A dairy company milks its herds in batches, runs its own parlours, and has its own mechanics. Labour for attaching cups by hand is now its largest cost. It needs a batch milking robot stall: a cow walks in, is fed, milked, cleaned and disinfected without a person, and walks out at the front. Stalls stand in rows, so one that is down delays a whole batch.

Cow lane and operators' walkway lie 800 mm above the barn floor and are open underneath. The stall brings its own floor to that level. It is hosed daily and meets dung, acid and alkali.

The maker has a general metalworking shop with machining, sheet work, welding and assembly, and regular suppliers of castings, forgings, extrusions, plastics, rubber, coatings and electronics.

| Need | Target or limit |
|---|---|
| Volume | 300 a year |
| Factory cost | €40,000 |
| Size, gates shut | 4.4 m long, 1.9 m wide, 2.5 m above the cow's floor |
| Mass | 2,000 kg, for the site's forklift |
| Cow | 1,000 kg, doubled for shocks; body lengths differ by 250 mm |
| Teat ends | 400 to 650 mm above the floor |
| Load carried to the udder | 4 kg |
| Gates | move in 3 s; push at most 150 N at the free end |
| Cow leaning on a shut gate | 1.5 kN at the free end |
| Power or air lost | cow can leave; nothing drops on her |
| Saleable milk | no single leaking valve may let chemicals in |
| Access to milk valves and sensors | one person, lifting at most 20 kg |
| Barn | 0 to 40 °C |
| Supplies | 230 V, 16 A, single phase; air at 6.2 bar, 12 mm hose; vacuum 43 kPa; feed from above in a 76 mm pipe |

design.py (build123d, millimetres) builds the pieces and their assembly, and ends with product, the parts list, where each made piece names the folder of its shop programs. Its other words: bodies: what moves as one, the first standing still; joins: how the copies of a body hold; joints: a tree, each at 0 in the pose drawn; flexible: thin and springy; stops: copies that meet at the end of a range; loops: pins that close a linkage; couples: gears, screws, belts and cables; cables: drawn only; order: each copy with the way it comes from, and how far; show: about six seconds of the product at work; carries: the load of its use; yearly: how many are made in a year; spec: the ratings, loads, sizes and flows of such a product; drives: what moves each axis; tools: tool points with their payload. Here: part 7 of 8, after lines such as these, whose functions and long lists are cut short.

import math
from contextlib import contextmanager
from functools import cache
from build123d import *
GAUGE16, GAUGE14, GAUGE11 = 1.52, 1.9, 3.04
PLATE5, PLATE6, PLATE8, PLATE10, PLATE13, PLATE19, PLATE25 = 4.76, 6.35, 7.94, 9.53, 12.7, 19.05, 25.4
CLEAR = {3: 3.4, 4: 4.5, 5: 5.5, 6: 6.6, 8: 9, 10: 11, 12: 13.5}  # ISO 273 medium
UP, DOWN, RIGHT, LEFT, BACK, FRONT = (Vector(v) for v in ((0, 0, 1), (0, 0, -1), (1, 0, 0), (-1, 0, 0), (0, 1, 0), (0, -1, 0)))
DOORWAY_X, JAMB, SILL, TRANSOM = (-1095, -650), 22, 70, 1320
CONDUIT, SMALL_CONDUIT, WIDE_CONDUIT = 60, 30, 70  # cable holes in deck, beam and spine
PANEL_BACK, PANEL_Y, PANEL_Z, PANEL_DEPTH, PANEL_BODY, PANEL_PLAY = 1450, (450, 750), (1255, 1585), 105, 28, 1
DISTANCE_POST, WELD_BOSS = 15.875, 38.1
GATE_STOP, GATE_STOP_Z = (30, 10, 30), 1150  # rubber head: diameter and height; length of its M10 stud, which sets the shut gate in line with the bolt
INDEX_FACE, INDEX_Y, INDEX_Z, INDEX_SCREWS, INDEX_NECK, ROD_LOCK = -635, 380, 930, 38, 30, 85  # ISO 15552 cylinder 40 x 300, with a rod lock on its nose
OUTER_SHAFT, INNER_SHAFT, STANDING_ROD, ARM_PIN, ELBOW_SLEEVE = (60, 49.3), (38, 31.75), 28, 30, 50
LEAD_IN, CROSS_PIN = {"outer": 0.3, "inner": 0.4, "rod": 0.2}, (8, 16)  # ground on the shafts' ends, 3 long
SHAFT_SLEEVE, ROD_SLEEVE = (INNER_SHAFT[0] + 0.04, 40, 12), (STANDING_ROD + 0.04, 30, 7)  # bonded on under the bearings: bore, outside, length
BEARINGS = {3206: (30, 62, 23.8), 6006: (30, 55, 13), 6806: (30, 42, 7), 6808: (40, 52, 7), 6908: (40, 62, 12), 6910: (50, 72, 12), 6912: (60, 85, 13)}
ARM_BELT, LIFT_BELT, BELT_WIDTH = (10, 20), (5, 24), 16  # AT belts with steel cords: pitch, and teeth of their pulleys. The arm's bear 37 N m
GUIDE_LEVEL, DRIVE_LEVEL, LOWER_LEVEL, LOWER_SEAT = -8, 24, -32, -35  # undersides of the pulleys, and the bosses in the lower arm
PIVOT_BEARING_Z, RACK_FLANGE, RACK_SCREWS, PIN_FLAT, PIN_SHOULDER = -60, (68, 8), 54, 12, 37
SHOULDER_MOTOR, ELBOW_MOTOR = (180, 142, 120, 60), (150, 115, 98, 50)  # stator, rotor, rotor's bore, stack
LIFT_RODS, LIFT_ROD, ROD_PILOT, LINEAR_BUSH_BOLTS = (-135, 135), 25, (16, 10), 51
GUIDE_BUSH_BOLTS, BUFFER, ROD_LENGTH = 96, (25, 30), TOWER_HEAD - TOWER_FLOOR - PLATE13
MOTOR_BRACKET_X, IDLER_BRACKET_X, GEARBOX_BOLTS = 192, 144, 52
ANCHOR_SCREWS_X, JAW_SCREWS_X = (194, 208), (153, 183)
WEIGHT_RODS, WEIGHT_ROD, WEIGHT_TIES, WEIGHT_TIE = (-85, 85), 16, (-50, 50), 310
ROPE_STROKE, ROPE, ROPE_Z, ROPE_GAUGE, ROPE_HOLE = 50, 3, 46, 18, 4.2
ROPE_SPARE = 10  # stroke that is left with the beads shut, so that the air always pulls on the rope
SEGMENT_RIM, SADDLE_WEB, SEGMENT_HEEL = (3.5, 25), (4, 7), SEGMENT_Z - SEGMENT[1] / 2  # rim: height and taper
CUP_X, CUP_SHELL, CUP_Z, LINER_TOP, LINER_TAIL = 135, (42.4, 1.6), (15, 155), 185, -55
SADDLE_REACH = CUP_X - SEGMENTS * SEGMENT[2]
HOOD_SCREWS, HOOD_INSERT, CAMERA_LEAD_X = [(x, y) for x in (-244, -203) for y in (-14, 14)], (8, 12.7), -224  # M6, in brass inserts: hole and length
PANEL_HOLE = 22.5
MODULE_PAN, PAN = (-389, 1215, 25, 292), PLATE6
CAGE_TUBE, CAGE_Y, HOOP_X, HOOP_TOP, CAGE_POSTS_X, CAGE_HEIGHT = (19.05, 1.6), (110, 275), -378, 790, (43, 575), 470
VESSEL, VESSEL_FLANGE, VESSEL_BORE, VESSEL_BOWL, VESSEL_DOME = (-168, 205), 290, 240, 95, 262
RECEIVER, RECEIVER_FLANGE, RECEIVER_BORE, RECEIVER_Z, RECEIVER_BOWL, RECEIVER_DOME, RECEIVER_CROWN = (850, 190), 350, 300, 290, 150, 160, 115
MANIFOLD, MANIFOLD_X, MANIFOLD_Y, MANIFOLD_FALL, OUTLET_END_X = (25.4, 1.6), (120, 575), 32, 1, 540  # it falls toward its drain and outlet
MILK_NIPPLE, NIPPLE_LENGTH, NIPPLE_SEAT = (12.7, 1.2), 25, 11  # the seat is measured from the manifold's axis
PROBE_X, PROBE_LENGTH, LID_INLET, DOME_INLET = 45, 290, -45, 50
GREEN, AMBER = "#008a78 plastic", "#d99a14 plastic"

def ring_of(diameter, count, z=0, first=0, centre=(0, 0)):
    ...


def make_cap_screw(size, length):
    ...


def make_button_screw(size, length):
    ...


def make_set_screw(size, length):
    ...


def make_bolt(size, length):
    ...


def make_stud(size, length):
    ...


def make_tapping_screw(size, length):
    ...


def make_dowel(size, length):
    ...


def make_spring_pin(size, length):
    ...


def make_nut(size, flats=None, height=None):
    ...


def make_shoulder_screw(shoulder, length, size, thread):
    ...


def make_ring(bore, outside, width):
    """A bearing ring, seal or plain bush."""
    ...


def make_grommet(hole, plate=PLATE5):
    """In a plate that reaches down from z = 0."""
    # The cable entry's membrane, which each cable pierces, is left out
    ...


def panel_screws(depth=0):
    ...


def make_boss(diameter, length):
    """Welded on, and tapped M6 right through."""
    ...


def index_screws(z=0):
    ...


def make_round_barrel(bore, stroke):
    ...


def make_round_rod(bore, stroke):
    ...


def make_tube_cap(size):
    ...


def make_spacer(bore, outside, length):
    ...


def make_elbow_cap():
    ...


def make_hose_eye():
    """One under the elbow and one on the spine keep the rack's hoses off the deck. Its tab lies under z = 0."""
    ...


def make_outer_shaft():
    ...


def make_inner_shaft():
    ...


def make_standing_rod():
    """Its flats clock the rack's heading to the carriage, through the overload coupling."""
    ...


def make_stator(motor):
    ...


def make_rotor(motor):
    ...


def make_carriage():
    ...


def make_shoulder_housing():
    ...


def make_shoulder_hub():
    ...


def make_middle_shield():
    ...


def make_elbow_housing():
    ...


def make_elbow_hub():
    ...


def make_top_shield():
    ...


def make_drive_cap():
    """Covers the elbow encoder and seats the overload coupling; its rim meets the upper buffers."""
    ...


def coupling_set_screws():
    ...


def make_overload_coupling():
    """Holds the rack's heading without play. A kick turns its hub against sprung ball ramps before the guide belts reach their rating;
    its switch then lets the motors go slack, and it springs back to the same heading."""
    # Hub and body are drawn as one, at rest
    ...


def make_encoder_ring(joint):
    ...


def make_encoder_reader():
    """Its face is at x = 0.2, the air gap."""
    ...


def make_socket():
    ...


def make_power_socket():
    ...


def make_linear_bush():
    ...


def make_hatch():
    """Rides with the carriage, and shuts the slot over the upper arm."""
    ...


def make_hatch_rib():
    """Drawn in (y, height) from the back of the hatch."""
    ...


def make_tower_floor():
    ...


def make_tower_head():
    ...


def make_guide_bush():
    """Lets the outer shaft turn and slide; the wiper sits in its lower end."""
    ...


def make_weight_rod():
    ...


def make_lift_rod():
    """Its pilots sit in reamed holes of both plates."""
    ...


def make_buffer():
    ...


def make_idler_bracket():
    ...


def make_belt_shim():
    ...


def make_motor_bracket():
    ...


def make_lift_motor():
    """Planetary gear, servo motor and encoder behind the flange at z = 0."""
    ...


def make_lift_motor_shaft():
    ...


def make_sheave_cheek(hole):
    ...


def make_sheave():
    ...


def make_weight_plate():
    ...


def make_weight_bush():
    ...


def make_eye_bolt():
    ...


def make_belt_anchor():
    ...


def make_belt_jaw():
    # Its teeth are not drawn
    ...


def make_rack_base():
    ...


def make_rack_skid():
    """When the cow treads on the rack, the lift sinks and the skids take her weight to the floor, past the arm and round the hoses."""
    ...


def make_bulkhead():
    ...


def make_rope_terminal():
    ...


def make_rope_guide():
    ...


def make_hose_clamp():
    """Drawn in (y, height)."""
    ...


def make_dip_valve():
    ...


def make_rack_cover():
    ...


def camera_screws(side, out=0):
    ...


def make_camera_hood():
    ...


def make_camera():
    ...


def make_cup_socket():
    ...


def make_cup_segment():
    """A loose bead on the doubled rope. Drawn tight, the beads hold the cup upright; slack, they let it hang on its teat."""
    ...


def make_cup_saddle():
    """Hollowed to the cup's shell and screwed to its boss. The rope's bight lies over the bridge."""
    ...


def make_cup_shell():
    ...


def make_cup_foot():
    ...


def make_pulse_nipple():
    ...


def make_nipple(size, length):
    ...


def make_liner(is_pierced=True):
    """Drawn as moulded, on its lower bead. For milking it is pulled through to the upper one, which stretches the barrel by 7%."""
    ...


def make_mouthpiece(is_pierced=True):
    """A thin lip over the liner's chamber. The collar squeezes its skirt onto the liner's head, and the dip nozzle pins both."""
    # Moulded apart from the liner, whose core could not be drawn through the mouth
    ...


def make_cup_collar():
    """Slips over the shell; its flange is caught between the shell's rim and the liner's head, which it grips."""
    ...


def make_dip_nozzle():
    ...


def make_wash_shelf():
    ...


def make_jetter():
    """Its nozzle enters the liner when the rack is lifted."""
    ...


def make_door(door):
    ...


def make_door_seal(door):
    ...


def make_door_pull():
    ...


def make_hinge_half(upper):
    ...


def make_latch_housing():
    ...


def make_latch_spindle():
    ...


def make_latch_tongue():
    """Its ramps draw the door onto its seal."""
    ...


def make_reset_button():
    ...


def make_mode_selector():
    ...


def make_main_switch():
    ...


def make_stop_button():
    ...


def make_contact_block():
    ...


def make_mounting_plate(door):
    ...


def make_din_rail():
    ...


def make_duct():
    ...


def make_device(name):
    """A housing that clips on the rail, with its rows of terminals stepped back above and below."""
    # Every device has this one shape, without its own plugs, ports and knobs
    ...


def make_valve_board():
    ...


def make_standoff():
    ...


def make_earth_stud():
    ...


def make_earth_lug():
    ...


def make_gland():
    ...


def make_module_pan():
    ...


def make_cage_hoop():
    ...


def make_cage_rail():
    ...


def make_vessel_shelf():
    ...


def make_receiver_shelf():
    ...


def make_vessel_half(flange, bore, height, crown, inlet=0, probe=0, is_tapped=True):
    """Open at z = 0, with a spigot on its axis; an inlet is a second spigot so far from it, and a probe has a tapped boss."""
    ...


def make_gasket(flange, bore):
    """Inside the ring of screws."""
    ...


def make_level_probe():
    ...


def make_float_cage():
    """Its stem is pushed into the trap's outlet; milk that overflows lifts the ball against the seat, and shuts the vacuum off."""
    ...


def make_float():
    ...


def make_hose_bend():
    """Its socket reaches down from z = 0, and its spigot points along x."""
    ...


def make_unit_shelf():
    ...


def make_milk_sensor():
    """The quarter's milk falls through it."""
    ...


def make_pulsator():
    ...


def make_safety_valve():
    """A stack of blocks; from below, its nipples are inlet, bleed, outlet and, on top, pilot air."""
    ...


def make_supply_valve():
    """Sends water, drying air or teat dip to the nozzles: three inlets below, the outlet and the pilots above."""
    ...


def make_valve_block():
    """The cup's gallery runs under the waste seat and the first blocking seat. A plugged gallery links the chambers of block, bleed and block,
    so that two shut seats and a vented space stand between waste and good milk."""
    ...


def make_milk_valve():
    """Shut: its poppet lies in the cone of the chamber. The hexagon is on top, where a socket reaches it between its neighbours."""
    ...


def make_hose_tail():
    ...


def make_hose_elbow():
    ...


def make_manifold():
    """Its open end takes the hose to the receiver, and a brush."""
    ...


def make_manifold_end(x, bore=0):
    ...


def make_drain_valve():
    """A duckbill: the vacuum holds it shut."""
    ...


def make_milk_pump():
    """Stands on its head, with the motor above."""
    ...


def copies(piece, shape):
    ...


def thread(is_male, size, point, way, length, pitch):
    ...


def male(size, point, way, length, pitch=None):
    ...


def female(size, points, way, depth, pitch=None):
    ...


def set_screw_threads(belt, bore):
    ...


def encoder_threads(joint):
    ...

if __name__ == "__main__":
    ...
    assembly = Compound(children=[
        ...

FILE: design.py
        *copies("Pulley spacer", make_spacer(ARM_PIN + 0.1, PIN_SHOULDER, LOWER_LEVEL - PIVOT_BEARING_Z - BEARINGS[3206][2])),  # Pulley spacer
        *copies("End washer", make_spacer(CLEAR[6], PIN_SHOULDER, GAUGE11)),  # End washer
        *copies("Elbow cap", make_elbow_cap()),  # Elbow cap
        *copies("Hose eye", make_hose_eye()),  # Hose eye
        *copies("Eye grommet", make_grommet(CONDUIT, GAUGE11)),  # Eye grommet
        *copies("Elbow seal", make_ring(ELBOW_SLEEVE, ELBOW_SLEEVE + 12, 7)),  # Elbow seal
        *copies("Shoulder seal", make_ring(OUTER_SHAFT[0], 75, 8)),  # Shoulder seal
        *copies("Shaft wiper", make_ring(OUTER_SHAFT[0], 70, 7)),  # Shaft wiper
        *copies("Dowel", make_dowel(5, 20)),  # Dowel
        *copies("Cross pin", make_spring_pin(*CROSS_PIN)),  # Cross pin
        *copies("Outer shaft", make_outer_shaft()),  # Outer shaft
        *copies("Inner shaft", make_inner_shaft()),  # Inner shaft
        *copies("Standing rod", make_standing_rod()),  # Standing rod
        *copies("Shaft sleeve", make_spacer(*SHAFT_SLEEVE)),  # Shaft sleeve
        *copies("Rod sleeve", make_spacer(*ROD_SLEEVE)),  # Rod sleeve
        *copies("Shoulder stator", make_stator(SHOULDER_MOTOR)),  # Shoulder stator
        *copies("Shoulder rotor", make_rotor(SHOULDER_MOTOR)),  # Shoulder rotor
        *copies("Shoulder encoder ring", make_encoder_ring("Shoulder")),  # Shoulder encoder ring
        *copies("Shoulder encoder reader", make_encoder_reader()),  # Shoulder encoder reader
        *copies("Elbow stator", make_stator(ELBOW_MOTOR)),  # Elbow stator
        *copies("Elbow rotor", make_rotor(ELBOW_MOTOR)),  # Elbow rotor
        *copies("Elbow encoder ring", make_encoder_ring("Elbow")),  # Elbow encoder ring
        *copies("Elbow encoder reader", make_encoder_reader()),  # Elbow encoder reader
        *copies("Carriage", make_carriage()),  # Carriage
        *copies("Shoulder housing", make_shoulder_housing()),  # Shoulder housing
        *copies("Shoulder hub", make_shoulder_hub()),  # Shoulder hub
        *copies("Middle shield", make_middle_shield()),  # Middle shield
        *copies("Elbow housing", make_elbow_housing()),  # Elbow housing
        *copies("Elbow hub", make_elbow_hub()),  # Elbow hub
        *copies("Top shield", make_top_shield()),  # Top shield
        *copies("Drive cap", make_drive_cap()),  # Drive cap
        *copies("Overload coupling", make_overload_coupling()),  # Overload coupling
        *copies("Socket", make_socket()),  # Socket
        *copies("Power socket", make_power_socket()),  # Power socket
        *copies("Linear bush", make_linear_bush()),  # Linear bush
        *copies("Hatch", make_hatch()),  # Hatch
        *copies("Hatch rib", make_hatch_rib()),  # Hatch rib
        *copies("Tower floor", make_tower_floor()),  # Tower floor
        *copies("Tower head", make_tower_head()),  # Tower head
        *copies("Guide bush", make_guide_bush()),  # Guide bush
        *copies("Lift rod", make_lift_rod()),  # Lift rod
        *copies("Weight rod", make_weight_rod()),  # Weight rod
        *copies("Buffer", make_buffer()),  # Buffer
        *copies("Idler bracket", make_idler_bracket()),  # Idler bracket
        *copies("Belt shim", make_belt_shim()),  # Belt shim
        *copies("Motor bracket", make_motor_bracket()),  # Motor bracket
        *copies("Tapped cheek", make_sheave_cheek(10)),  # Tapped cheek
        *copies("Plain cheek", make_sheave_cheek(12.2)),  # Plain cheek
        *copies("Lift motor", make_lift_motor()),  # Lift motor
        *copies("Lift motor shaft", make_lift_motor_shaft()),  # Lift motor shaft
        *copies("Idler screw", make_shoulder_screw(12, 22.5, 10, 12)),  # Idler screw
        *copies("Sheave screw", make_shoulder_screw(12, 36, 10, 12)),  # Sheave screw
        *copies("Sheave", make_sheave()),  # Sheave
        *copies("Weight plate", make_weight_plate()),  # Weight plate
        *copies("Weight bush", make_weight_bush()),  # Weight bush
        *copies("Eye bolt", make_eye_bolt()),  # Eye bolt
        *copies("Belt anchor", make_belt_anchor()),  # Belt anchor
        *copies("Belt jaw", make_belt_jaw()),  # Belt jaw
        *copies("Rack base", make_rack_base()),  # Rack base
        *copies("Rack skid", make_rack_skid()),  # Rack skid
        *copies("Bulkhead", make_bulkhead()),  # Bulkhead
        *copies("Rope barrel", make_round_barrel(16, ROPE_STROKE + ROPE_SPARE)),  # Rope barrel
        *copies("Rope rod", make_round_rod(16, ROPE_STROKE + ROPE_SPARE)),  # Rope rod
        *copies("Rope terminal", make_rope_terminal()),  # Rope terminal
        *copies("Rope guide", make_rope_guide()),  # Rope guide
        *copies("Hose clamp", make_hose_clamp()),  # Hose clamp
        *copies("Dip valve", make_dip_valve()),  # Dip valve
        *copies("Rack cover", make_rack_cover()),  # Rack cover
        *copies("Camera hood", make_camera_hood()),  # Camera hood
        *copies("Hood insert", make_ring(6, HOOD_INSERT[0] + 0.08, HOOD_INSERT[1])),  # Hood insert
        *copies("Camera", make_camera()),  # Camera
        *copies("Cup socket", make_cup_socket()),  # Cup socket
        *copies("Cup segment", make_cup_segment()),  # Cup segment
        *copies("Cup saddle", make_cup_saddle()),  # Cup saddle
        *copies("Cup shell", make_cup_shell()),  # Cup shell
        *copies("Cup foot", make_cup_foot()),  # Cup foot
        *copies("Pulse nipple", make_pulse_nipple()),  # Pulse nipple
        *copies("Cup boss", make_boss(DISTANCE_POST, SADDLE_REACH - CUP_SHELL[0] / 2 - SADDLE_WEB[1])),  # Cup boss
        *copies("Liner", make_liner()),  # Liner
        *copies("Mouthpiece", make_mouthpiece()),  # Mouthpiece
        *copies("Cup collar", make_cup_collar()),  # Cup collar
        *copies("Dip nozzle", make_dip_nozzle()),  # Dip nozzle
        *copies("Wash shelf", make_wash_shelf()),  # Wash shelf
        *copies("Jetter", make_jetter()),  # Jetter
        *copies("Lower door", make_door("lower")),  # Lower door
        *copies("Lower door seal", make_door_seal("lower")),  # Lower door seal
        *copies("Lower plate", make_mounting_plate("lower")),  # Lower plate
        *copies("Upper door", make_door("upper")),  # Upper door
        *copies("Upper door seal", make_door_seal("upper")),  # Upper door seal
        *copies("Upper plate", make_mounting_plate("upper")),  # Upper plate
        *copies("Door pull", make_door_pull()),  # Door pull
        *copies("Hinge top", make_hinge_half(upper=True)),  # Hinge top
        *copies("Hinge bottom", make_hinge_half(upper=False)),  # Hinge bottom
        *copies("Latch housing", make_latch_housing()),  # Latch housing
        *copies("Latch spindle", make_latch_spindle()),  # Latch spindle
        *copies("Latch tongue", make_latch_tongue()),  # Latch tongue
        *copies("Fixing ring", make_nut(22, 27, 5)),  # Fixing ring
        *copies("Reset button", make_reset_button()),  # Reset button
        *copies("Mode selector", make_mode_selector()),  # Mode selector
        *copies("Main switch", make_main_switch()),  # Main switch
        *copies("Stop button", make_stop_button()),  # Stop button
        *copies("Stop plate", make_spacer(PANEL_HOLE, 60, 1)),  # Stop plate
        *copies("Contact block", make_contact_block()),  # Contact block
        *copies("Main contacts", make_contact_block()),  # Main contacts
        *copies("DIN rail", make_din_rail()),  # DIN rail
        *copies("Duct", make_duct()),  # Duct
        *copies("Residual current breaker", make_device("Residual current breaker")),  # Residual current breaker
        *copies("Breaker", make_device("Breaker")),  # Breaker
        *copies("Drive breaker", make_device("Drive breaker")),  # Drive breaker
        *copies("Contactor", make_device("Contactor")),  # Contactor
        *copies("Safety relay", make_device("Safety relay")),  # Safety relay
        *copies("Pump starter", make_device("Pump starter")),  # Pump starter
        *copies("Motor supply", make_device("Motor supply")),  # Motor supply
        *copies("Control supply", make_device("Control supply")),  # Control supply
        *copies("Terminal row", make_device("Terminal row")),  # Terminal row
        *copies("Control module", make_device("Control module")),  # Control module
        *copies("Network switch", make_device("Network switch")),  # Network switch
        *copies("Vision processor", make_device("Vision processor")),  # Vision processor
        *copies("IO row", make_device("IO row")),  # IO row
        *copies("Servo drive", make_device("Servo drive")),  # Servo drive
        *copies("Valve terminal", make_device("Valve terminal")),  # Valve terminal
        *copies("Air regulator", make_device("Air regulator")),  # Air regulator
        *copies("Valve board", make_valve_board()),  # Valve board
        *copies("Standoff", make_standoff()),  # Standoff
        *copies("Earth stud", make_earth_stud()),  # Earth stud

        *copies("Earth lug", make_earth_lug()),  # Earth lug
        *copies("Gland", make_gland()),  # Gland
        *copies("Module pan", make_module_pan()),  # Module pan
        *copies("Cage hoop", make_cage_hoop()),  # Cage hoop
        *copies("Cage post", make_nipple(CAGE_TUBE, CAGE_HEIGHT)),  # Cage post
        *copies("Cage cap", make_tube_cap(CAGE_TUBE)),  # Cage cap
        *copies("Cage rail", make_cage_rail()),  # Cage rail
        *copies("Vessel shelf", make_vessel_shelf()),  # Vessel shelf
        *copies("Receiver leg", make_nipple(CAGE_TUBE, RECEIVER_Z - PLATE6 - PAN)),  # Receiver leg
        *copies("Receiver shelf", make_receiver_shelf()),  # Receiver shelf
        *copies("Amber bowl", make_vessel_half(VESSEL_FLANGE, VESSEL_BORE, VESSEL_BOWL, 60)),  # Amber bowl
        *copies("Amber dome", make_vessel_half(VESSEL_FLANGE, VESSEL_BORE, VESSEL_DOME, 45, DOME_INLET)),  # Amber dome
        *copies("Float cage", make_float_cage()),  # Float cage
        *copies("Float", make_float()),  # Float
        *copies("Hose bend", make_hose_bend()),  # Hose bend
        *copies("Receiver bowl", make_vessel_half(RECEIVER_FLANGE, RECEIVER_BORE, RECEIVER_BOWL, RECEIVER_CROWN)),  # Receiver bowl
        *copies("Receiver lid", make_vessel_half(RECEIVER_FLANGE, RECEIVER_BORE, RECEIVER_DOME, RECEIVER_CROWN, LID_INLET, PROBE_X)),  # Receiver lid
        *copies("Level probe", make_level_probe()),  # Level probe
        *copies("Vessel gasket", make_gasket(VESSEL_FLANGE, VESSEL_BORE)),  # Vessel gasket
        *copies("Receiver gasket", make_gasket(RECEIVER_FLANGE, RECEIVER_BORE)),  # Receiver gasket
        *copies("Unit shelf", make_unit_shelf()),  # Unit shelf
        *copies("Milk sensor", make_milk_sensor()),  # Milk sensor
        *copies("Pulsator", make_pulsator()),  # Pulsator
        *copies("Safety valve", make_safety_valve()),  # Safety valve
        *copies("Supply valve", make_supply_valve()),  # Supply valve
        *copies("Valve block", make_valve_block()),  # Valve block
        *copies("Gallery plug", make_set_screw(12, 12)),  # Gallery plug
        *copies("Hose elbow", make_hose_elbow()),  # Hose elbow
        *copies("Milk valve", make_milk_valve()),  # Milk valve
        *copies("Hose tail", make_hose_tail()),  # Hose tail
        *copies("Manifold", make_manifold()),  # Manifold
        *copies("Milk nipple", make_nipple((MILK_NIPPLE[0] - 0.05, MILK_NIPPLE[1]), NIPPLE_LENGTH)),  # Milk nipple
        *copies("Blind end", make_manifold_end(MANIFOLD_X[0])),  # Blind end
        *copies("Outlet end", make_manifold_end(OUTLET_END_X, MANIFOLD[0] + 0.2)),  # Outlet end
        *copies("Drain valve", make_drain_valve()),  # Drain valve
        *copies("Milk pump", make_milk_pump()),  # Milk pump
        *copies("Cap screw M3x6", make_cap_screw(3, 6)),  # Cap screw M3x6
        *copies("Cap screw M3x16", make_cap_screw(3, 16)),  # Cap screw M3x16
        *copies("Cap screw M5x10", make_cap_screw(5, 10)),  # Cap screw M5x10
        *copies("Cap screw M5x12", make_cap_screw(5, 12)),  # Cap screw M5x12
        *copies("Cap screw M5x16", make_cap_screw(5, 16)),  # Cap screw M5x16
        *copies("Cap screw M5x20", make_cap_screw(5, 20)),  # Cap screw M5x20
        *copies("Cap screw M5x25", make_cap_screw(5, 25)),  # Cap screw M5x25
        *copies("Cap screw M5x30", make_cap_screw(5, 30)),  # Cap screw M5x30
        *copies("Cap screw M5x35", make_cap_screw(5, 35)),  # Cap screw M5x35
        *copies("Cap screw M5x50", make_cap_screw(5, 50)),  # Cap screw M5x50
        *copies("Cap screw M5x55", make_cap_screw(5, 55)),  # Cap screw M5x55
        *copies("Cap screw M5x70", make_cap_screw(5, 70)),  # Cap screw M5x70
        *copies("Cap screw M5x90", make_cap_screw(5, 90)),  # Cap screw M5x90
        *copies("Cap screw M6x12", make_cap_screw(6, 12)),  # Cap screw M6x12
        *copies("Cap screw M6x16", make_cap_screw(6, 16)),  # Cap screw M6x16
        *copies("Cap screw M6x20", make_cap_screw(6, 20)),  # Cap screw M6x20
        *copies("Cap screw M6x25", make_cap_screw(6, 25)),  # Cap screw M6x25
        *copies("Cap screw M6x65", make_cap_screw(6, 65)),  # Cap screw M6x65
        *copies("Cap screw M8x20", make_cap_screw(8, 20)),  # Cap screw M8x20
        *copies("Cap screw M8x25", make_cap_screw(8, 25)),  # Cap screw M8x25
        *copies("Cap screw M8x30", make_cap_screw(8, 30)),  # Cap screw M8x30
        *copies("Button screw M4x10", make_button_screw(4, 10)),  # Button screw M4x10
        *copies("Button screw M5x8", make_button_screw(5, 8)),  # Button screw M5x8
        *copies("Button screw M5x10", make_button_screw(5, 10)),  # Button screw M5x10
        *copies("Button screw M5x12", make_button_screw(5, 12)),  # Button screw M5x12
        *copies("Button screw M5x16", make_button_screw(5, 16)),  # Button screw M5x16
        *copies("Button screw M6x10", make_button_screw(6, 10)),  # Button screw M6x10
        *copies("Button screw M6x12", make_button_screw(6, 12)),  # Button screw M6x12
        *copies("Button screw M6x16", make_button_screw(6, 16)),  # Button screw M6x16
        *copies("Button screw M8x16", make_button_screw(8, 16)),  # Button screw M8x16
        *copies("Set screw M4x6", make_set_screw(4, 6)),  # Set screw M4x6
        *copies("Set screw M5x6", make_set_screw(5, 6)),  # Set screw M5x6
        *copies("Set screw M6x10", make_set_screw(6, 10)),  # Set screw M6x10
        *copies("Set screw M6x20", make_set_screw(6, 20)),  # Set screw M6x20
        *copies("Bolt M6x12", make_bolt(6, 12)),  # Bolt M6x12
        *copies("Bolt M6x14", make_bolt(6, 14)),  # Bolt M6x14
        *copies("Bolt M10x25", make_bolt(10, 25)),  # Bolt M10x25
        *copies("Bolt M10x30", make_bolt(10, 30)),  # Bolt M10x30
        *copies("Bolt M10x75", make_bolt(10, 75)),  # Bolt M10x75
        *copies("Tie rod", make_stud(10, WEIGHT_TIE)),  # Tie rod
        *copies("Nut M5", make_nut(5)),  # Nut M5
        *copies("Nut M6", make_nut(6)),  # Nut M6
        *copies("Nut M8", make_nut(8)),  # Nut M8
        *copies("Nut M10", make_nut(10)),  # Nut M10
        *copies("Tapping screw 4.2x19", make_tapping_screw(4.2, 19)),  # Tapping screw 4.2x19
    ])

product = {
    "name": "Batch milking robot stall",
    "yearly": 300,
    "pieces": {
        "Long rail": {"folder": "long_rail", "material": "stainless steel 304", "finish": "stainless steel"},
        "Cross rail": {"folder": "cross_rail", "material": "stainless steel 304", "finish": "stainless steel"},
        "Deck beam": {"folder": "deck_beam", "material": "stainless steel 304", "finish": "stainless steel"},
        "Deck stringer": {"folder": "deck_stringer", "material": "stainless steel 304", "finish": "stainless steel"},
        "Upright": {"folder": "upright", "material": "stainless steel 304", "finish": "stainless steel"},
        "Service upright": {"folder": "service_upright", "material": "stainless steel 304", "finish": "stainless steel"},
        "Plinth foot": {"folder": "plinth_foot", "material": "stainless steel 304", "finish": "stainless steel"},
        "Long skirt": {"folder": "long_skirt", "material": "stainless steel 304", "finish": "stainless steel"},
        "Skirt ledge": {"folder": "skirt_ledge", "material": "stainless steel 304", "finish": "stainless steel"},
        "Service skirt": {"folder": "service_skirt", "material": "stainless steel 304", "finish": "stainless steel"},
        "End skirt": {"folder": "end_skirt", "material": "stainless steel 304", "finish": "stainless steel"},
        "Deck": {"folder": "deck", "material": "stainless steel 304", "finish": "stainless steel"},
        "Near anchor pad": {"folder": "near_anchor_pad", "material": "stainless steel 304", "finish": "stainless steel"},
        "Far anchor pad": {"folder": "far_anchor_pad", "material": "stainless steel 304", "finish": "stainless steel"},
        "Nut plate": {"folder": "nut_plate", "material": "stainless steel 304", "finish": "stainless steel"},
        "Grommet 30": {"bought": "rubber grommet for a 30 mm hole, 30 x 26, 5 mm panel", "finish": "black rubber", "material": "rubber", "grams": 5, "flexible": True},
        "Grommet 60": {"bought": "rubber grommet for a 60 mm hole, 60 x 56, 5 mm panel", "finish": "black rubber", "material": "rubber", "grams": 11, "flexible": True},
        "Cable entry": {"bought": "membrane cable entry IP66 for 16 cables, 60 mm hole, 5 mm panel", "finish": "black rubber", "material": "rubber", "grams": 25, "flexible": True},
        "Grommet 70": {"bought": "rubber grommet for a 70 mm hole, 70 x 66, 5 mm panel", "finish": "black rubber", "material": "rubber", "grams": 13, "flexible": True},
        "Beam grommet": {"bought": "membrane cable entry IP66 for 16 cables, 60 mm hole, 3 mm panel", "finish": "black rubber", "material": "rubber", "grams": 22, "flexible": True},
        "Floor mat": {"folder": "floor_mat", "material": "rubber", "finish": "black rubber"},
        "Column foot": {"folder": "column_foot", "material": "stainless steel 304", "finish": "stainless steel"},
        "Column left": {"folder": "column_left", "material": "stainless steel 304", "finish": "stainless steel"},
        "Column right": {"folder": "column_right", "material": "stainless steel 304", "finish": "stainless steel"},
        "Jamb strip": {"folder": "jamb_strip", "material": "stainless steel 304", "finish": "stainless steel"},
        "Column back": {"folder": "column_back", "material": "stainless steel 304", "finish": "stainless steel"},
        "Sill": {"folder": "sill", "material": "stainless steel 304", "finish": "stainless steel"},
        "Seal strip": {"folder": "seal_strip", "material": "stainless steel 304", "finish": "stainless steel"},
        "Door stop": {"folder": "door_stop", "material": "stainless steel 304", "finish": "stainless steel"},
        "Beam floor": {"folder": "beam_floor", "material": "stainless steel 304", "finish": "stainless steel"},
        "Beam lid": {"folder": "beam_lid", "material": "stainless steel 304", "finish": "stainless steel"},
        "Lid post": {"folder": "lid_post", "material": "stainless steel 304", "finish": "stainless steel"},
        "Beam vent": {"bought": "push-in breather plug IP66 for a 60 mm hole, 2 mm panel", "finish": "black rubber", "material": "rubber", "grams": 40, "flexible": True},
        "Far post": {"folder": "far_post", "material": "stainless steel 304", "finish": "stainless steel"},
        "Far foot": {"folder": "far_foot", "material": "stainless steel 304", "finish": "stainless steel"},
        "Hopper": {"folder": "hopper", "material": "stainless steel 304", "finish": "stainless steel"},
        "Hopper floor": {"folder": "hopper_floor", "material": "stainless steel 304", "finish": "stainless steel"},
        "Feed inlet": {"folder": "feed_inlet", "material": "stainless steel 304", "finish": "stainless steel"},
        "Feed collar": {"bought": "EPDM sealing collar for a 76 mm pipe", "finish": "#a8503a rubber", "material": "rubber EPDM", "grams": 110},
        "Feed doser": {"bought": "auger feed doser 24 V 40 W", "finish": "stainless steel", "material": "stainless steel 304", "grams": 3600},
        "Guard rail": {"folder": "guard_rail", "material": "stainless steel 304", "finish": "stainless steel"},
        "Guard post": {"folder": "guard_post", "material": "stainless steel 304", "finish": "stainless steel"},
        "Guard bar": {"folder": "guard_bar", "material": "stainless steel 304", "finish": "stainless steel"},
        "Guard sheet": {"folder": "guard_sheet", "material": "stainless steel 304", "finish": "stainless steel"},
        "Guard foot": {"folder": "guard_foot", "material": "stainless steel 304", "finish": "stainless steel"},
        "Rear hoop": {"folder": "rear_hoop", "material": "stainless steel 304", "finish": "stainless steel"},
        "Near rear post": {"folder": "near_rear_post", "material": "stainless steel 304", "finish": "stainless steel"},
        "Far rear post": {"folder": "far_rear_post", "material": "stainless steel 304", "finish": "stainless steel"},
        "Rear foot": {"folder": "rear_foot", "material": "stainless steel 304", "finish": "stainless steel"},
        "Post cap": {"folder": "post_cap", "material": "stainless steel 304", "finish": "stainless steel"},
        "Rump bar": {"folder": "rump_bar", "material": "stainless steel 304", "finish": "stainless steel"},
        "Dung pan": {"folder": "dung_pan", "material": "stainless steel 304", "finish": "stainless steel"},
        "Pan gusset": {"folder": "pan_gusset", "material": "stainless steel 304", "finish": "stainless steel"},
        "Panel arm": {"folder": "panel_arm", "material": "stainless steel 304", "finish": "stainless steel"},
        "Panel housing": {"folder": "panel_housing", "material": "stainless steel 304", "finish": "stainless steel"},
        "Touch panel": {"bought": "touch panel 15 inch IP65, 20 W over Ethernet", "finish": "black plastic", "grams": 2600, "threads": female(5, panel_screws(PANEL_DEPTH - PANEL_BODY), UP, 15)},
        "Operator shell": {"folder": "operator_shell", "material": "stainless steel 304", "finish": "stainless steel"},
        "Cow shell": {"folder": "cow_shell", "material": "stainless steel 304", "finish": "stainless steel"},
        "Wash hood": {"folder": "wash_hood", "material": "stainless steel 304", "finish": "stainless steel"},
        "Front bulge": {"folder": "front_bulge", "material": "stainless steel 304", "finish": "stainless steel"},
        "Front hoop": {"folder": "front_hoop", "material": "stainless steel 304", "finish": "stainless steel"},
        "Tower cap": {"folder": "tower_cap", "material": "ASA", "finish": GREEN},
        "Badge panel": {"folder": "badge_panel", "material": "ASA", "finish": GREEN},
        "Spine": {"folder": "spine", "material": "stainless steel 304", "finish": "stainless steel"},
        "Buttress": {"folder": "buttress", "material": "stainless steel 304", "finish": "stainless steel"},
        "Buttress foot": {"folder": "buttress_foot", "material": "stainless steel 304", "finish": "stainless steel"},
        "Tower ledge": {"folder": "tower_ledge", "material": "stainless steel 304", "finish": "stainless steel"},
        "Shell boss": {"folder": "shell_boss", "material": "stainless steel 304", "finish": "stainless steel"},
        "Shell post": {"folder": "shell_post", "material": "stainless steel 304", "finish": "stainless steel"},
        "Badge post": {"folder": "badge_post", "material": "stainless steel 304", "finish": "stainless steel"},
        "Service cover": {"folder": "service_cover", "material": "ASA", "finish": GREEN},
        "Cover handle": {"folder": "cover_handle", "material": "stainless steel 304", "finish": "stainless steel"},
        "Washer M5": {"bought": "ISO7089 M5", "finish": "stainless steel"},
        "Washer M6": {"bought": "ISO7089 M6", "finish": "stainless steel"},
        "Large washer M6": {"bought": "large washer ISO 7093 M6, 18 x 1.6, A2", "finish": "stainless steel", "material": "stainless steel 304", "grams": 3},
        "Shield washer": {"bought": "extra large washer ISO 7094 M6, 22 x 2, A2", "finish": "stainless steel", "material": "stainless steel 304", "grams": 5},
        "Large washer M8": {"bought": "large washer ISO 7093 M8, 24 x 2, A2", "finish": "stainless steel", "material": "stainless steel 304", "grams": 6},
        "Cover grip": {"folder": "cover_grip", "material": "stainless steel 304", "finish": "stainless steel"},
        "Cover shoe": {"folder": "cover_shoe", "material": "stainless steel 304", "finish": "stainless steel"},
        "Cover pin": {"bought": "conical locating pin 12 x 25 with M8 stud and hexagon socket, stainless", "finish": "stainless steel", "material": "stainless steel 304", "grams": 21, "threads": male(8, (0, 0, 0), DOWN, 8)},
        "Cover keeper": {"folder": "cover_keeper", "material": "stainless steel 304", "finish": "stainless steel"},
        "Swing barrel": {"bought": "ISO 15552 air cylinder 50 x 100 with swivel flange, rod eye and reed switches, 990 N at 6 bar", "finish": "aluminium", "grams": 1500},
        "Swing rod": {"bought": "ISO 15552 air cylinder 50 x 100 with swivel flange, rod eye and reed switches, 990 N at 6 bar", "finish": "chrome", "grams": 750},
        "Index barrel": {"bought": "ISO 15552 air cylinder 40 x 300, 633 N at 6 bar, with a 1400 N rod lock (air to lock) and a 24 V position sensor", "finish": "aluminium", "grams": 2600, "threads": female(6, index_screws(), DOWN, 16)},
        "Index rod": {"bought": "ISO 15552 air cylinder 40 x 300, 633 N at 6 bar, with a 1400 N rod lock (air to lock) and a 24 V position sensor", "finish": "chrome", "grams": 850, "threads": male(12, (0, 0, INDEX_NECK), UP, 24, 1.25)},
        "Index nut": {"bought": "ISO4035 M12x1.25", "finish": "stainless steel"},
        "Divider barrel": {"bought": "ISO 6432 round air cylinder 20 x 200, 188 N at 6 bar", "finish": "stainless steel", "grams": 260, "threads": male(22, (0, 0, 0), UP, 20, 1.5)},
        "Divider rod": {"bought": "ISO 6432 round air cylinder 20 x 200, 188 N at 6 bar", "finish": "chrome", "grams": 120, "threads": male(8, (0, 0, 24), UP, 20)},
        "Nose nut": {"bought": "cylinder nose nut M22 x 1.5", "finish": "stainless steel", "grams": 15, "threads": female(22, [(0, 0, 8)], DOWN, 8, 1.5)},
        "Eye screw": {"bought": "shoulder screw 16 x 21.5, M12, stainless", "finish": "stainless steel", "grams": 85, "threads": male(12, (0, 0, 0), DOWN, 18)},
        "Beam boss": {"folder": "beam_boss", "material": "stainless steel 304", "finish": "stainless steel"},
        "Slider boss": {"folder": "slider_boss", "material": "stainless steel 304", "finish": "stainless steel"},
        "Trough boss": {"folder": "trough_boss", "material": "stainless steel 304", "finish": "stainless steel"},
        "Boss pad": {"folder": "boss_pad", "material": "stainless steel 304", "finish": "stainless steel"},
        "Lock barrel": {"bought": "stainless double-acting locking cylinder 63 x 40 with a parallel 25 mm bolt, 1720 N at 6 bar each way, 150 N spring to release without air, 15 kN across, with reed switch and push-in elbows", "finish": "stainless steel", "grams": 1800},
        "Lock bolt": {"bought": "stainless double-acting locking cylinder 63 x 40 with a parallel 25 mm bolt, 1720 N at 6 bar each way, 150 N spring to release without air, 15 kN across, with reed switch and push-in elbows", "finish": "chrome", "grams": 460},
        "Gate lock plate": {"folder": "gate_lock_plate", "material": "stainless steel 304", "finish": "stainless steel"},
        "Trough lock plate": {"folder": "trough_lock_plate", "material": "stainless steel 304", "finish": "stainless steel"},
        "Lock arm": {"folder": "lock_arm", "material": "stainless steel 304", "finish": "stainless steel"},
        "Exit lock arm": {"folder": "exit_lock_arm", "material": "stainless steel 304", "finish": "stainless steel"},
        "Lock seat": {"folder": "lock_seat", "material": "stainless steel 304", "finish": "stainless steel"},
        "Lock pad": {"folder": "lock_pad", "material": "stainless steel 304", "finish": "stainless steel"},
        "Gate keeper": {"folder": "gate_keeper", "material": "stainless steel 304", "finish": "stainless steel"},
        "Keeper lug": {"folder": "keeper_lug", "material": "stainless steel 304", "finish": "stainless steel"},
        "Stop lug": {"folder": "stop_lug", "material": "stainless steel 304", "finish": "stainless steel"},
        "Gate stop": {"bought": "rubber stop buffer 30 x 10 with a stainless stud M10 x 30", "finish": "black rubber", "grams": 35, "threads": male(10, (0, 0, 0), DOWN, GATE_STOP[2])},
        "Post plug": {"bought": "rubber blanking plug for a 76 mm hole, 3 mm panel", "finish": "black rubber", "material": "rubber", "grams": 35, "flexible": True},
        "Gate collar": {"folder": "gate_collar", "material": "acetal (POM)", "finish": "black plastic"},
        "Pivot pin": {"folder": "pivot_pin", "material": "stainless steel 304", "finish": "stainless steel"},
        "Post bush": {"folder": "post_bush", "material": "acetal (POM)", "finish": "black plastic"},
        "Gate post": {"folder": "gate_post", "material": "stainless steel 304", "finish": "stainless steel"},
        "Exit loop": {"folder": "exit_loop", "material": "stainless steel 304", "finish": "stainless steel"},
        "Exit shield loop": {"folder": "exit_shield_loop", "material": "stainless steel 304", "finish": "stainless steel"},
        "Exit rail": {"folder": "exit_rail", "material": "stainless steel 304", "finish": "stainless steel"},
        "Exit shield": {"folder": "exit_shield", "material": "HDPE", "finish": GREEN},
        "Entry loop": {"folder": "entry_loop", "material": "stainless steel 304", "finish": "stainless steel"},
        "Entry shield loop": {"folder": "entry_shield_loop", "material": "stainless steel 304", "finish": "stainless steel"},
        "Entry rail": {"folder": "entry_rail", "material": "stainless steel 304", "finish": "stainless steel"},
        "Entry shield": {"folder": "entry_shield", "material": "HDPE", "finish": GREEN},
        "Gate link": {"folder": "gate_link", "material": "stainless steel 304", "finish": "stainless steel"},
        "Spindle housing": {"folder": "spindle_housing", "material": "stainless steel 304", "finish": "stainless steel"},
        "Spindle bush": {"folder": "spindle_bush", "material": "acetal (POM)", "finish": "black plastic"},
        "Gate spindle": {"folder": "gate_spindle", "material": "stainless steel 304", "finish": "stainless steel"},
        "Crank": {"folder": "crank", "material": "stainless steel 304", "finish": "stainless steel"},
        "Slide bracket": {"folder": "slide_bracket", "material": "stainless steel 304", "finish": "stainless steel"},
        "Index bracket": {"folder": "index_bracket", "material": "stainless steel 304", "finish": "stainless steel"},
        "Slide rod": {"folder": "slide_rod", "material": "stainless steel 304", "finish": "stainless steel"},
        "Slide sleeve": {"folder": "slide_sleeve", "material": "stainless steel 304", "finish": "stainless steel"},
        "Slide bush": {"folder": "slide_bush", "material": "acetal (POM)", "finish": "black plastic"},
        "Trough slider": {"folder": "trough_slider", "material": "stainless steel 304", "finish": "stainless steel"},
        "Index lug": {"folder": "index_lug", "material": "stainless steel 304", "finish": "stainless steel"},
        "Top pivot": {"folder": "top_pivot", "material": "stainless steel 304", "finish": "stainless steel"},
        "Pivot shim": {"folder": "pivot_shim", "material": "stainless steel 304", "finish": "stainless steel"},
        "Trough post": {"folder": "trough_post", "material": "stainless steel 304", "finish": "stainless steel"},
        "Trough strap": {"folder": "trough_strap", "material": "stainless steel 304", "finish": "stainless steel"},
        "Trough upright": {"folder": "trough_upright", "material": "stainless steel 304", "finish": "stainless steel"},
        "Upright cap": {"folder": "upright_cap", "material": "stainless steel 304", "finish": "stainless steel"},
        "Trough tie": {"folder": "trough_tie", "material": "stainless steel 304", "finish": "stainless steel"},
        "Trough hoop": {"folder": "trough_hoop", "material": "stainless steel 304", "finish": "stainless steel"},
        "Trough sheet": {"folder": "trough_sheet", "material": "stainless steel 304", "finish": "stainless steel"},
        "Trough floor": {"folder": "trough_floor", "material": "stainless steel 304", "finish": "stainless steel"},
        "Trough front": {"folder": "trough_front", "material": "stainless steel 304", "finish": "stainless steel"},
        "Antenna": {"bought": "potted cow identification antenna 134 kHz, 24 V 5 W", "finish": GREEN, "grams": 1400},
        "Bowl": {"folder": "bowl", "material": "stainless steel 304", "finish": "stainless steel"},
        "Divider": {"folder": "divider", "material": "stainless steel 304", "finish": "stainless steel"},
        "Divider lug": {"folder": "divider_lug", "material": "stainless steel 304", "finish": "stainless steel"},
        "Divider rim": {"folder": "divider_rim", "material": "stainless steel 304", "finish": "stainless steel"},
        "Near divider guide": {"folder": "near_divider_guide", "material": "acetal (POM)", "finish": "black plastic"},
        "Far divider guide": {"folder": "far_divider_guide", "material": "acetal (POM)", "finish": "black plastic"},
        "Bearing 3206 inner": {"bought": "double-row angular contact bearing 3206-2RS stainless, 30 x 62 x 23.8", "finish": "stainless steel", "grams": 100},
        "Bearing 3206 outer": {"bought": "double-row angular contact bearing 3206-2RS stainless, 30 x 62 x 23.8", "finish": "stainless steel", "grams": 190},
        "Bearing 6006 inner": {"bought": "ball bearing 6006-2RS stainless, 30 x 55 x 13", "finish": "stainless steel", "grams": 40},
        "Bearing 6006 outer": {"bought": "ball bearing 6006-2RS stainless, 30 x 55 x 13", "finish": "stainless steel", "grams": 76},
        "Bearing 6806 inner": {"bought": "ball bearing 6806-2RS stainless, 30 x 42 x 7", "finish": "stainless steel", "grams": 9},
        "Bearing 6806 outer": {"bought": "ball bearing 6806-2RS stainless, 30 x 42 x 7", "finish": "stainless steel", "grams": 17},
        "Bearing 6808 inner": {"bought": "ball bearing 6808-2RS stainless, 40 x 52 x 7", "finish": "stainless steel", "grams": 11},
        "Bearing 6808 outer": {"bought": "ball bearing 6808-2RS stainless, 40 x 52 x 7", "finish": "stainless steel", "grams": 22},
        "Bearing 6908 inner": {"bought": "ball bearing 6908-2RS stainless, 40 x 62 x 12", "finish": "stainless steel", "grams": 38},
        "Bearing 6908 outer": {"bought": "ball bearing 6908-2RS stainless, 40 x 62 x 12", "finish": "stainless steel", "grams": 72},
        "Bearing 6910 inner": {"bought": "ball bearing 6910-2RS stainless, 50 x 72 x 12", "finish": "stainless steel", "grams": 45},
        "Bearing 6910 outer": {"bought": "ball bearing 6910-2RS stainless, 50 x 72 x 12", "finish": "stainless steel", "grams": 85},
        "Bearing 6912 inner": {"bought": "ball bearing 6912-2RS stainless, 60 x 85 x 13", "finish": "stainless steel", "grams": 66},
        "Bearing 6912 outer": {"bought": "ball bearing 6912-2RS stainless, 60 x 85 x 13", "finish": "stainless steel", "grams": 124},
        "Sleeve pulley": {"bought": "timing pulley AT10, 20 teeth, 16 mm belt, bore 50, stainless", "finish": "stainless steel", "material": "stainless steel 304", "grams": 300, "threads": set_screw_threads(ARM_BELT, ELBOW_SLEEVE)},
        "Standing pulley": {"bought": "timing pulley AT10, 20 teeth, 16 mm belt, bore 28, stainless", "finish": "stainless steel", "material": "stainless steel 304", "grams": 440, "threads": set_screw_threads(ARM_BELT, STANDING_ROD)},
        "Elbow pulley": {"bought": "timing pulley AT10, 20 teeth, 16 mm belt, bore 30, stainless", "finish": "stainless steel", "material": "stainless steel 304", "grams": 440, "threads": set_screw_threads(ARM_BELT, ARM_PIN)},
        "Shaft pulley": {"bought": "timing pulley AT10, 20 teeth, 16 mm belt, bore 38, stainless", "finish": "stainless steel", "material": "stainless steel 304", "grams": 380, "threads": set_screw_threads(ARM_BELT, INNER_SHAFT[0])},
        "Lift pulley": {"bought": "timing pulley AT5, 24 teeth, 16 mm belt, bore 14", "finish": "aluminium", "material": "aluminium 6061-T6", "grams": 60, "threads": set_screw_threads(LIFT_BELT, 14)},
        "Rack pulley": {"bought": "timing pulley AT10, 20 teeth, 16 mm belt, bore 30 with a flat, stainless", "finish": "stainless steel", "material": "stainless steel 304", "grams": 360},
        "Lift idler": {"bought": "toothed idler pulley AT5, 24 teeth, 16 mm belt, on a needle bearing, bore 12", "finish": "aluminium", "material": "aluminium 6061-T6", "grams": 60},
        "Lower guide belt": {"bought": "timing belt AT10, 16 wide, endless, 700 long, 70 teeth, steel cords, nylon-faced back", "finish": "black rubber", "material": "TPU", "grams": 68, "flexible": True},
        "Belt shoe": {"folder": "belt_shoe", "material": "acetal (POM)", "finish": "white plastic"},
        "Upper guide belt": {"bought": "timing belt AT10, 16 wide, endless, 1000 long, 100 teeth, steel cords, nylon-faced back", "finish": "black rubber", "material": "TPU", "grams": 97, "flexible": True},
        "Elbow belt": {"bought": "timing belt AT10, 16 wide, endless, 1000 long, 100 teeth, steel cords, nylon-faced back", "finish": "black rubber", "material": "TPU", "grams": 97, "flexible": True},
        "Lift belt": {"bought": "timing belt AT5, 16 wide, endless, 1860 long, 372 teeth, steel cords", "finish": "black rubber", "material": "TPU", "grams": 101, "flexible": True},
        "Upper arm": {"folder": "upper_arm", "material": "stainless steel 304", "finish": "stainless steel"},
        "Upper arm lid": {"folder": "upper_arm_lid", "material": "stainless steel 304", "finish": "stainless steel"},
        "Lower arm": {"folder": "lower_arm", "material": "stainless steel 304", "finish": "stainless steel"},
        "Lower arm lid": {"folder": "lower_arm_lid", "material": "stainless steel 304", "finish": "stainless steel"},
        "Elbow pin": {"folder": "elbow_pin", "material": "stainless steel 420", "finish": "stainless steel"},
        "Elbow sleeve": {"folder": "elbow_sleeve", "material": "stainless steel 304", "finish": "stainless steel"},
        "Rack pin": {"folder": "rack_pin", "material": "stainless steel 420", "finish": "stainless steel"},
        "Pulley spacer": {"folder": "pulley_spacer", "material": "stainless steel 304", "finish": "stainless steel"},
        "End washer": {"folder": "end_washer", "material": "stainless steel 304", "finish": "stainless steel"},
        "Elbow cap": {"folder": "elbow_cap", "material": "stainless steel 304", "finish": "stainless steel"},
        "Hose eye": {"folder": "hose_eye", "material": "stainless steel 304", "finish": "stainless steel"},
        "Eye grommet": {"bought": "rubber grommet for a 60 mm hole, 60 x 56, 3 mm panel", "finish": "black rubber", "material": "rubber", "grams": 10, "flexible": True},
        "Elbow seal": {"bought": "shaft seal 50 x 62 x 7 NBR", "finish": "black rubber", "material": "rubber NBR", "grams": 13},
        "Shoulder seal": {"bought": "shaft seal 60 x 75 x 8 NBR", "finish": "black rubber", "material": "rubber NBR", "grams": 20},
        "Shaft wiper": {"bought": "rod wiper 60 x 70 x 7 NBR", "finish": "black rubber", "material": "rubber NBR", "grams": 9},
        "Dowel": {"bought": "ISO2338 5x20", "finish": "stainless steel"},
        "Cross pin": {"bought": "slotted spring pin ISO 8752 8 x 16, heavy duty, stainless", "finish": "stainless steel", "material": "stainless spring steel 301", "grams": 4},
        "Outer shaft": {"folder": "outer_shaft", "material": "stainless steel 304", "finish": "stainless steel"},
        "Inner shaft": {"folder": "inner_shaft", "material": "stainless steel 304", "finish": "stainless steel"},
        "Standing rod": {"folder": "standing_rod", "material": "stainless steel 304", "finish": "stainless steel"},
        "Shaft sleeve": {"folder": "shaft_sleeve", "material": "stainless steel 304", "finish": "stainless steel"},
        "Rod sleeve": {"folder": "rod_sleeve", "material": "stainless steel 304", "finish": "stainless steel"},
        "Shoulder stator": {"bought": "frameless torque motor 180 x 60, bore 120, 30 N m, 48 V 12 A", "finish": "copper", "material": "laminated silicon steel", "grams": 5200},
        "Shoulder rotor": {"bought": "frameless torque motor 180 x 60, bore 120, 30 N m, 48 V 12 A", "finish": "nickel", "material": "steel ring with neodymium magnets", "grams": 2000},
        "Shoulder encoder ring": {"bought": "magnetic encoder ring and reader 102, absolute 18 bit, 5 V", "finish": "blackened steel", "grams": 480, "threads": encoder_threads("Shoulder")},
        "Shoulder encoder reader": {"bought": "magnetic encoder ring and reader 102, absolute 18 bit, 5 V", "finish": "zinc", "grams": 32},
        "Elbow stator": {"bought": "frameless torque motor 150 x 50, bore 98, 18 N m, 48 V 9 A", "finish": "copper", "material": "laminated silicon steel", "grams": 2900},
        "Elbow rotor": {"bought": "frameless torque motor 150 x 50, bore 98, 18 N m, 48 V 9 A", "finish": "nickel", "material": "steel ring with neodymium magnets", "grams": 1200},
        "Elbow encoder ring": {"bought": "magnetic encoder ring and reader 64, absolute 18 bit, 5 V", "finish": "blackened steel", "grams": 240, "threads": encoder_threads("Elbow")},
        "Elbow encoder reader": {"bought": "magnetic encoder ring and reader 64, absolute 18 bit, 5 V", "finish": "zinc", "grams": 32},
        "Carriage": {"folder": "carriage", "material": "aluminium 6061-T6", "finish": "aluminium"},
        "Shoulder housing": {"folder": "shoulder_housing", "material": "aluminium 6061-T6", "finish": "aluminium"},
        "Shoulder hub": {"folder": "shoulder_hub", "material": "aluminium 6061-T6", "finish": "aluminium"},
        "Middle shield": {"folder": "middle_shield", "material": "aluminium 6061-T6", "finish": "aluminium"},
        "Elbow housing": {"folder": "elbow_housing", "material": "aluminium 6061-T6", "finish": "aluminium"},
        "Elbow hub": {"folder": "elbow_hub", "material": "aluminium 6061-T6", "finish": "aluminium"},
        "Top shield": {"folder": "top_shield", "material": "aluminium 6061-T6", "finish": "aluminium"},
        "Drive cap": {"folder": "drive_cap", "material": "aluminium 6061-T6", "finish": "aluminium"},
        "Overload coupling": {"bought": "robot collision sensor, hollow shaft 28, spring type: gives way at 22 N m through 25 deg each way and resets itself, with 24 V switch", "finish": "dark grey paint", "grams": 650, "threads": [thread(False, 6, point, -way, 9, None) for point, way in coupling_set_screws()]},
        "Socket": {"bought": "keyed circular socket and plug M12, 63 V 16 A", "finish": "black plastic", "grams": 30, "threads": male(12, (0, 0, 0), DOWN, 5.5)},
        "Power socket": {"bought": "keyed circular motor socket and plug M23, 63 V 40 A, M20 x 1.5 stub", "finish": "nickel", "grams": 140, "threads": male(20, (0, 0, 0), DOWN, 8, 1.5)},
        "Linear bush": {"bought": "flanged linear ball bush 25 x 40 x 112", "finish": "steel", "grams": 540},
        "Hatch": {"folder": "hatch", "material": "stainless steel 304", "finish": "stainless steel"},
        "Hatch rib": {"folder": "hatch_rib", "material": "stainless steel 304", "finish": "stainless steel"},
        "Tower floor": {"folder": "tower_floor", "material": "stainless steel 304", "finish": "stainless steel"},
        "Tower head": {"folder": "tower_head", "material": "stainless steel 304", "finish": "stainless steel"},
        "Guide bush": {"folder": "guide_bush", "material": "acetal (POM)", "finish": "white plastic"},
        "Lift rod": {"bought": "hardened linear shaft 25 h6 x 832, with a pilot 16 x 10 tapped M8 at both ends", "finish": "chrome", "grams": 3215, "threads": female(8, [(0, 0, -ROD_PILOT[1])], UP, 20) + female(8, [(0, 0, ROD_LENGTH + ROD_PILOT[1])], DOWN, 20)},
        "Weight rod": {"bought": "hardened linear shaft 16 h6 x 832, tapped M8 at both ends", "finish": "chrome", "grams": 1300, "threads": female(8, [(0, 0, 0)], UP, 20) + female(8, [(0, 0, ROD_LENGTH)], DOWN, 20)},
        "Buffer": {"bought": "rubber buffer 25 x 30 with M6 stud", "finish": "black rubber", "grams": 25, "threads": male(6, (0, 0, 0), DOWN, 12)},
        "Idler bracket": {"folder": "idler_bracket", "material": "stainless steel 304", "finish": "stainless steel"},
        "Belt shim": {"folder": "belt_shim", "material": "stainless steel 304", "finish": "stainless steel"},
        "Motor bracket": {"folder": "motor_bracket", "material": "stainless steel 304", "finish": "stainless steel"},
        "Tapped cheek": {"folder": "tapped_cheek", "material": "stainless steel 304", "finish": "stainless steel"},
        "Plain cheek": {"folder": "plain_cheek", "material": "stainless steel 304", "finish": "stainless steel"},
        "Lift motor": {"bought": "brushless servo motor 48 V 200 W with absolute encoder and 10:1 planetary gearbox, 5.8 N m", "finish": "black paint", "grams": 2000, "threads": female(5, ring_of(GEARBOX_BOLTS, 4, 0, 45), DOWN, 12)},
        "Lift motor shaft": {"bought": "brushless servo motor 48 V 200 W with absolute encoder and 10:1 planetary gearbox, 5.8 N m", "finish": "steel", "grams": 75},
        "Idler screw": {"bought": "shoulder screw 12 x 22.5, M10, stainless", "finish": "stainless steel", "grams": 40, "threads": male(10, (0, 0, 0), DOWN, 12)},
        "Sheave screw": {"bought": "shoulder screw 12 x 36, M10, stainless", "finish": "stainless steel", "grams": 52, "threads": male(10, (0, 0, 0), DOWN, 12)},
        "Sheave": {"bought": "rope sheave 180 for 5 mm rope, on ball bearings, bore 12", "finish": "black plastic", "grams": 480},
        "Weight plate": {"folder": "weight_plate", "material": "mild steel S235", "finish": "zinc steel"},
        "Weight bush": {"folder": "weight_bush", "material": "acetal (POM)", "finish": "white plastic"},
        "Eye bolt": {"bought": "eye bolt DIN 580 M8, stainless", "finish": "stainless steel", "grams": 55, "threads": male(8, (0, 0, 0), DOWN, 13)},
        "Belt anchor": {"folder": "belt_anchor", "material": "aluminium 6061-T6", "finish": "aluminium"},
        "Belt jaw": {"bought": "toothed belt clamp plate AT5, tapped M5", "finish": "aluminium", "grams": 30, "threads": female(5, [(x, -2.65, 19) for x in JAW_SCREWS_X], FRONT, 8)},
        "Rack base": {"folder": "rack_base", "material": "stainless steel 304", "finish": "stainless steel"},
        "Rack skid": {"folder": "rack_skid", "material": "stainless steel 304", "finish": "stainless steel"},
        "Bulkhead": {"folder": "bulkhead", "material": "stainless steel 304", "finish": "stainless steel"},
        "Rope barrel": {"bought": "ISO 6432 round air cylinder 16 x 60, 104 N at 6 bar", "finish": "stainless steel", "grams": 80, "threads": male(16, (0, 0, 0), UP, 17, 1.5)},
        "Rope rod": {"bought": "ISO 6432 round air cylinder 16 x 60, 104 N at 6 bar", "finish": "chrome", "grams": 30, "threads": male(6, (0, 0, 22), UP, 16)},
        "Rope terminal": {"bought": "swaged rope terminal M6, stainless", "finish": "stainless steel", "grams": 14, "threads": female(6, [(0, 0, 0)], UP, 18)},
        "Rope guide": {"folder": "rope_guide", "material": "acetal (POM)", "finish": "white plastic"},
        "Hose clamp": {"folder": "hose_clamp", "material": "acetal (POM)", "finish": "black plastic"},
        "Dip valve": {"bought": "twin check valve for teat dip, 6 mm hose", "finish": "dark grey plastic", "grams": 130, "threads": female(5, [(x, 0, 0) for x in (-8, 8)], UP, 12)},
        "Rack cover": {"folder": "rack_cover", "material": "ASA", "finish": "#b9cbdc plastic"},
        "Camera hood": {"folder": "camera_hood", "material": "PA12", "finish": "black plastic"},
        "Hood insert": {"bought": "knurled heat-set insert M6 x 12.7, for an 8 mm hole", "finish": "brass", "material": "brass C360", "grams": 3, "threads": female(6, [(0, 0, 0)], UP, HOOD_INSERT[1])},
        "Camera": {"bought": "time-of-flight 3D camera IP69K, 24 V 10 W, Ethernet", "finish": "black paint", "grams": 420, "threads": female(4, camera_screws(1), FRONT, 8) + female(4, camera_screws(-1), BACK, 8)},
        "Cup socket": {"folder": "cup_socket", "material": "PA12", "finish": GREEN},
        "Cup segment": {"folder": "cup_segment", "material": "acetal (POM)", "finish": GREEN},
        "Cup saddle": {"folder": "cup_saddle", "material": "acetal (POM)", "finish": GREEN},
        "Cup shell": {"folder": "cup_shell", "material": "stainless steel 304", "finish": "stainless steel"},
        "Cup foot": {"folder": "cup_foot", "material": "stainless steel 304", "finish": "stainless steel"},
        "Pulse nipple": {"folder": "pulse_nipple", "material": "stainless steel 304", "finish": "stainless steel"},
        "Cup boss": {"folder": "cup_boss", "material": "stainless steel 304", "finish": "stainless steel"},
        "Liner": {"folder": "liner", "material": "rubber NBR", "finish": "black rubber"},
        "Mouthpiece": {"folder": "mouthpiece", "material": "rubber NBR", "finish": "black rubber"},
        "Cup collar": {"folder": "cup_collar", "material": "acetal (POM)", "finish": "black plastic"},
        "Dip nozzle": {"folder": "dip_nozzle", "material": "acetal (POM)", "finish": "light grey plastic"},
        "Wash shelf": {"folder": "wash_shelf", "material": "stainless steel 304", "finish": "stainless steel"},
        "Jetter": {"folder": "jetter", "material": "acetal (POM)", "finish": "black plastic"},
        "Lower door": {"folder": "lower_door", "material": "stainless steel 304", "finish": "stainless steel"},
        "Lower door seal": {"bought": "self-adhesive EPDM hollow door seal 10 x 20, 3.3 m, joined to a ring", "finish": "black rubber", "material": "rubber EPDM", "grams": 330, "flexible": True},
        "Lower plate": {"folder": "lower_plate", "material": "stainless steel 304", "finish": "stainless steel"},
        "Upper door": {"folder": "upper_door", "material": "stainless steel 304", "finish": "stainless steel"},
        "Upper door seal": {"bought": "self-adhesive EPDM hollow door seal 10 x 20, 2.4 m, joined to a ring", "finish": "black rubber", "material": "rubber EPDM", "grams": 240, "flexible": True},
        "Upper plate": {"folder": "upper_plate", "material": "stainless steel 304", "finish": "stainless steel"},
        "Door pull": {"bought": "recessed pull 110 x 70 IP65, push-in", "finish": "dark grey plastic", "grams": 35},
        "Hinge top": {"bought": "stainless lift-off hinge 12 x 60 with weld lugs, 30 kg a pair", "finish": "stainless steel", "material": "stainless steel 304", "grams": 26},
        "Hinge bottom": {"bought": "stainless lift-off hinge 12 x 60 with weld lugs, 30 kg a pair", "finish": "stainless steel", "material": "stainless steel 304", "grams": 39},
        "Latch housing": {"bought": "quarter-turn cabinet latch M22 IP65, square key, with detent", "finish": "stainless steel", "grams": 35, "threads": male(22, (0, 0, 0), DOWN, 18, 1.5)},
        "Latch spindle": {"bought": "quarter-turn cabinet latch M22 IP65, square key, with detent", "finish": "stainless steel", "grams": 25, "threads": female(6, [(0, 0, -JAMB - 3.8)], UP, 15.8)},
        "Latch tongue": {"bought": "latch tongue 30 with a ramp, for an 8 mm square, stainless", "finish": "stainless steel", "grams": 22},
        "Fixing ring": {"bought": "fixing nut M22 x 1.5", "finish": "grey plastic", "grams": 3, "threads": female(22, [(0, 0, 0)], UP, 5, 1.5)},
        "Reset button": {"bought": "push button head 22 mm, momentary, flush", "finish": "blue plastic", "grams": 15, "threads": male(22, (0, 0, 0), DOWN, 12, 1.5)},
        "Mode selector": {"bought": "selector switch head 22 mm, 2 positions", "finish": "light grey plastic", "grams": 18, "threads": male(22, (0, 0, 0), DOWN, 12, 1.5)},
        "Main switch": {"bought": "main switch handle 64 x 64 for a 22 mm hole, with padlock eye", "finish": "black plastic", "grams": 70, "threads": male(22, (0, 0, 0), DOWN, 12, 1.5)},
        "Stop button": {"bought": "emergency stop head 22 mm, 40 mm mushroom, twist release", "finish": "red plastic", "grams": 30, "threads": male(22, (0, 0, 0), DOWN, 12, 1.5)},
        "Stop plate": {"bought": "emergency stop ground disc 60", "finish": "yellow plastic", "grams": 3},
        "Contact block": {"bought": "contact block for 22 mm heads, 2 contacts, 24 V 3 A", "finish": "dark grey plastic", "grams": 30},
        "Main contacts": {"bought": "load-break switch body, 2 poles, 230 V 25 A", "finish": "dark grey plastic", "grams": 70},
        "DIN rail": {"bought": "top-hat rail 35 x 7.5, EN 60715, 365 long", "finish": "zinc steel", "grams": 120},
        "Duct": {"bought": "slotted wiring duct 40 x 60, 365 long", "finish": "grey plastic", "grams": 110},
        "Residual current breaker": {"bought": "residual current breaker with overload, 2 poles, 230 V 16 A 30 mA, clips on a rail", "finish": "white plastic", "grams": 200},
        "Breaker": {"bought": "miniature circuit breaker, 1 pole and neutral, 230 V 10 A, clips on a rail", "finish": "white plastic", "grams": 110},
        "Drive breaker": {"bought": "miniature circuit breaker, 1 pole, 60 V DC 16 A, curve C, clips on a rail", "finish": "white plastic", "grams": 110},
        "Contactor": {"bought": "safety contactor 48 V DC 63 A, coil 24 V, clips on a rail", "finish": "dark grey plastic", "grams": 380},
        "Safety relay": {"bought": "two-channel emergency stop relay 24 V, 4 safe outputs, clips on a rail", "finish": "yellow plastic", "grams": 190},
        "Pump starter": {"bought": "motor starter with overload trip, 230 V 2 to 6 A, set to 4 A, control 24 V, clips on a rail", "finish": "light grey plastic", "grams": 210},
        "Motor supply": {"bought": "rail power supply 230 V to 48 V, 20 A, 30 A peak, for parallel use, clips on a rail", "finish": "aluminium", "grams": 2470},
        "Control supply": {"bought": "rail power supply 230 V to 24 V, 10 A, clips on a rail", "finish": "aluminium", "grams": 1030},
        "Terminal row": {"bought": "row of 20 terminal blocks 4 mm2 with earth terminals, clips on a rail", "finish": "grey plastic", "grams": 220},
        "Control module": {"bought": "programmable controller 24 V 8 W, CAN and Ethernet, clips on a rail", "finish": "light grey plastic", "grams": 550},
        "Network switch": {"bought": "Ethernet switch, 5 ports, one powered, 24 V 25 W, clips on a rail", "finish": "dark grey paint", "grams": 250},
        "Vision processor": {"bought": "fanless rail computer 24 V 25 W, clips on a rail", "finish": "black paint", "grams": 1300},
        "IO row": {"bought": "bus coupler with 16 input and output slices, 24 V, clips on a rail", "finish": "light grey plastic", "grams": 950},
        "Servo drive": {"bought": "servo drive 48 V 15 A, 30 A peak, with 24 V logic feed and safe torque off, clips on a rail", "finish": "black paint", "grams": 520},
        "Valve terminal": {"bought": "valve terminal, 8 solenoid valves 5/2, one 5/3 with closed centre and 14 twin 3/2, 24 V 1 W each, clips on a rail", "finish": "aluminium", "grams": 2400},
        "Air regulator": {"bought": "filter regulator with dump valve, 12 mm air inlet, 6.2 bar, clips on a rail", "finish": "aluminium", "grams": 600},
        "Valve board": {"folder": "valve_board", "material": "FR4", "finish": "green plastic"},
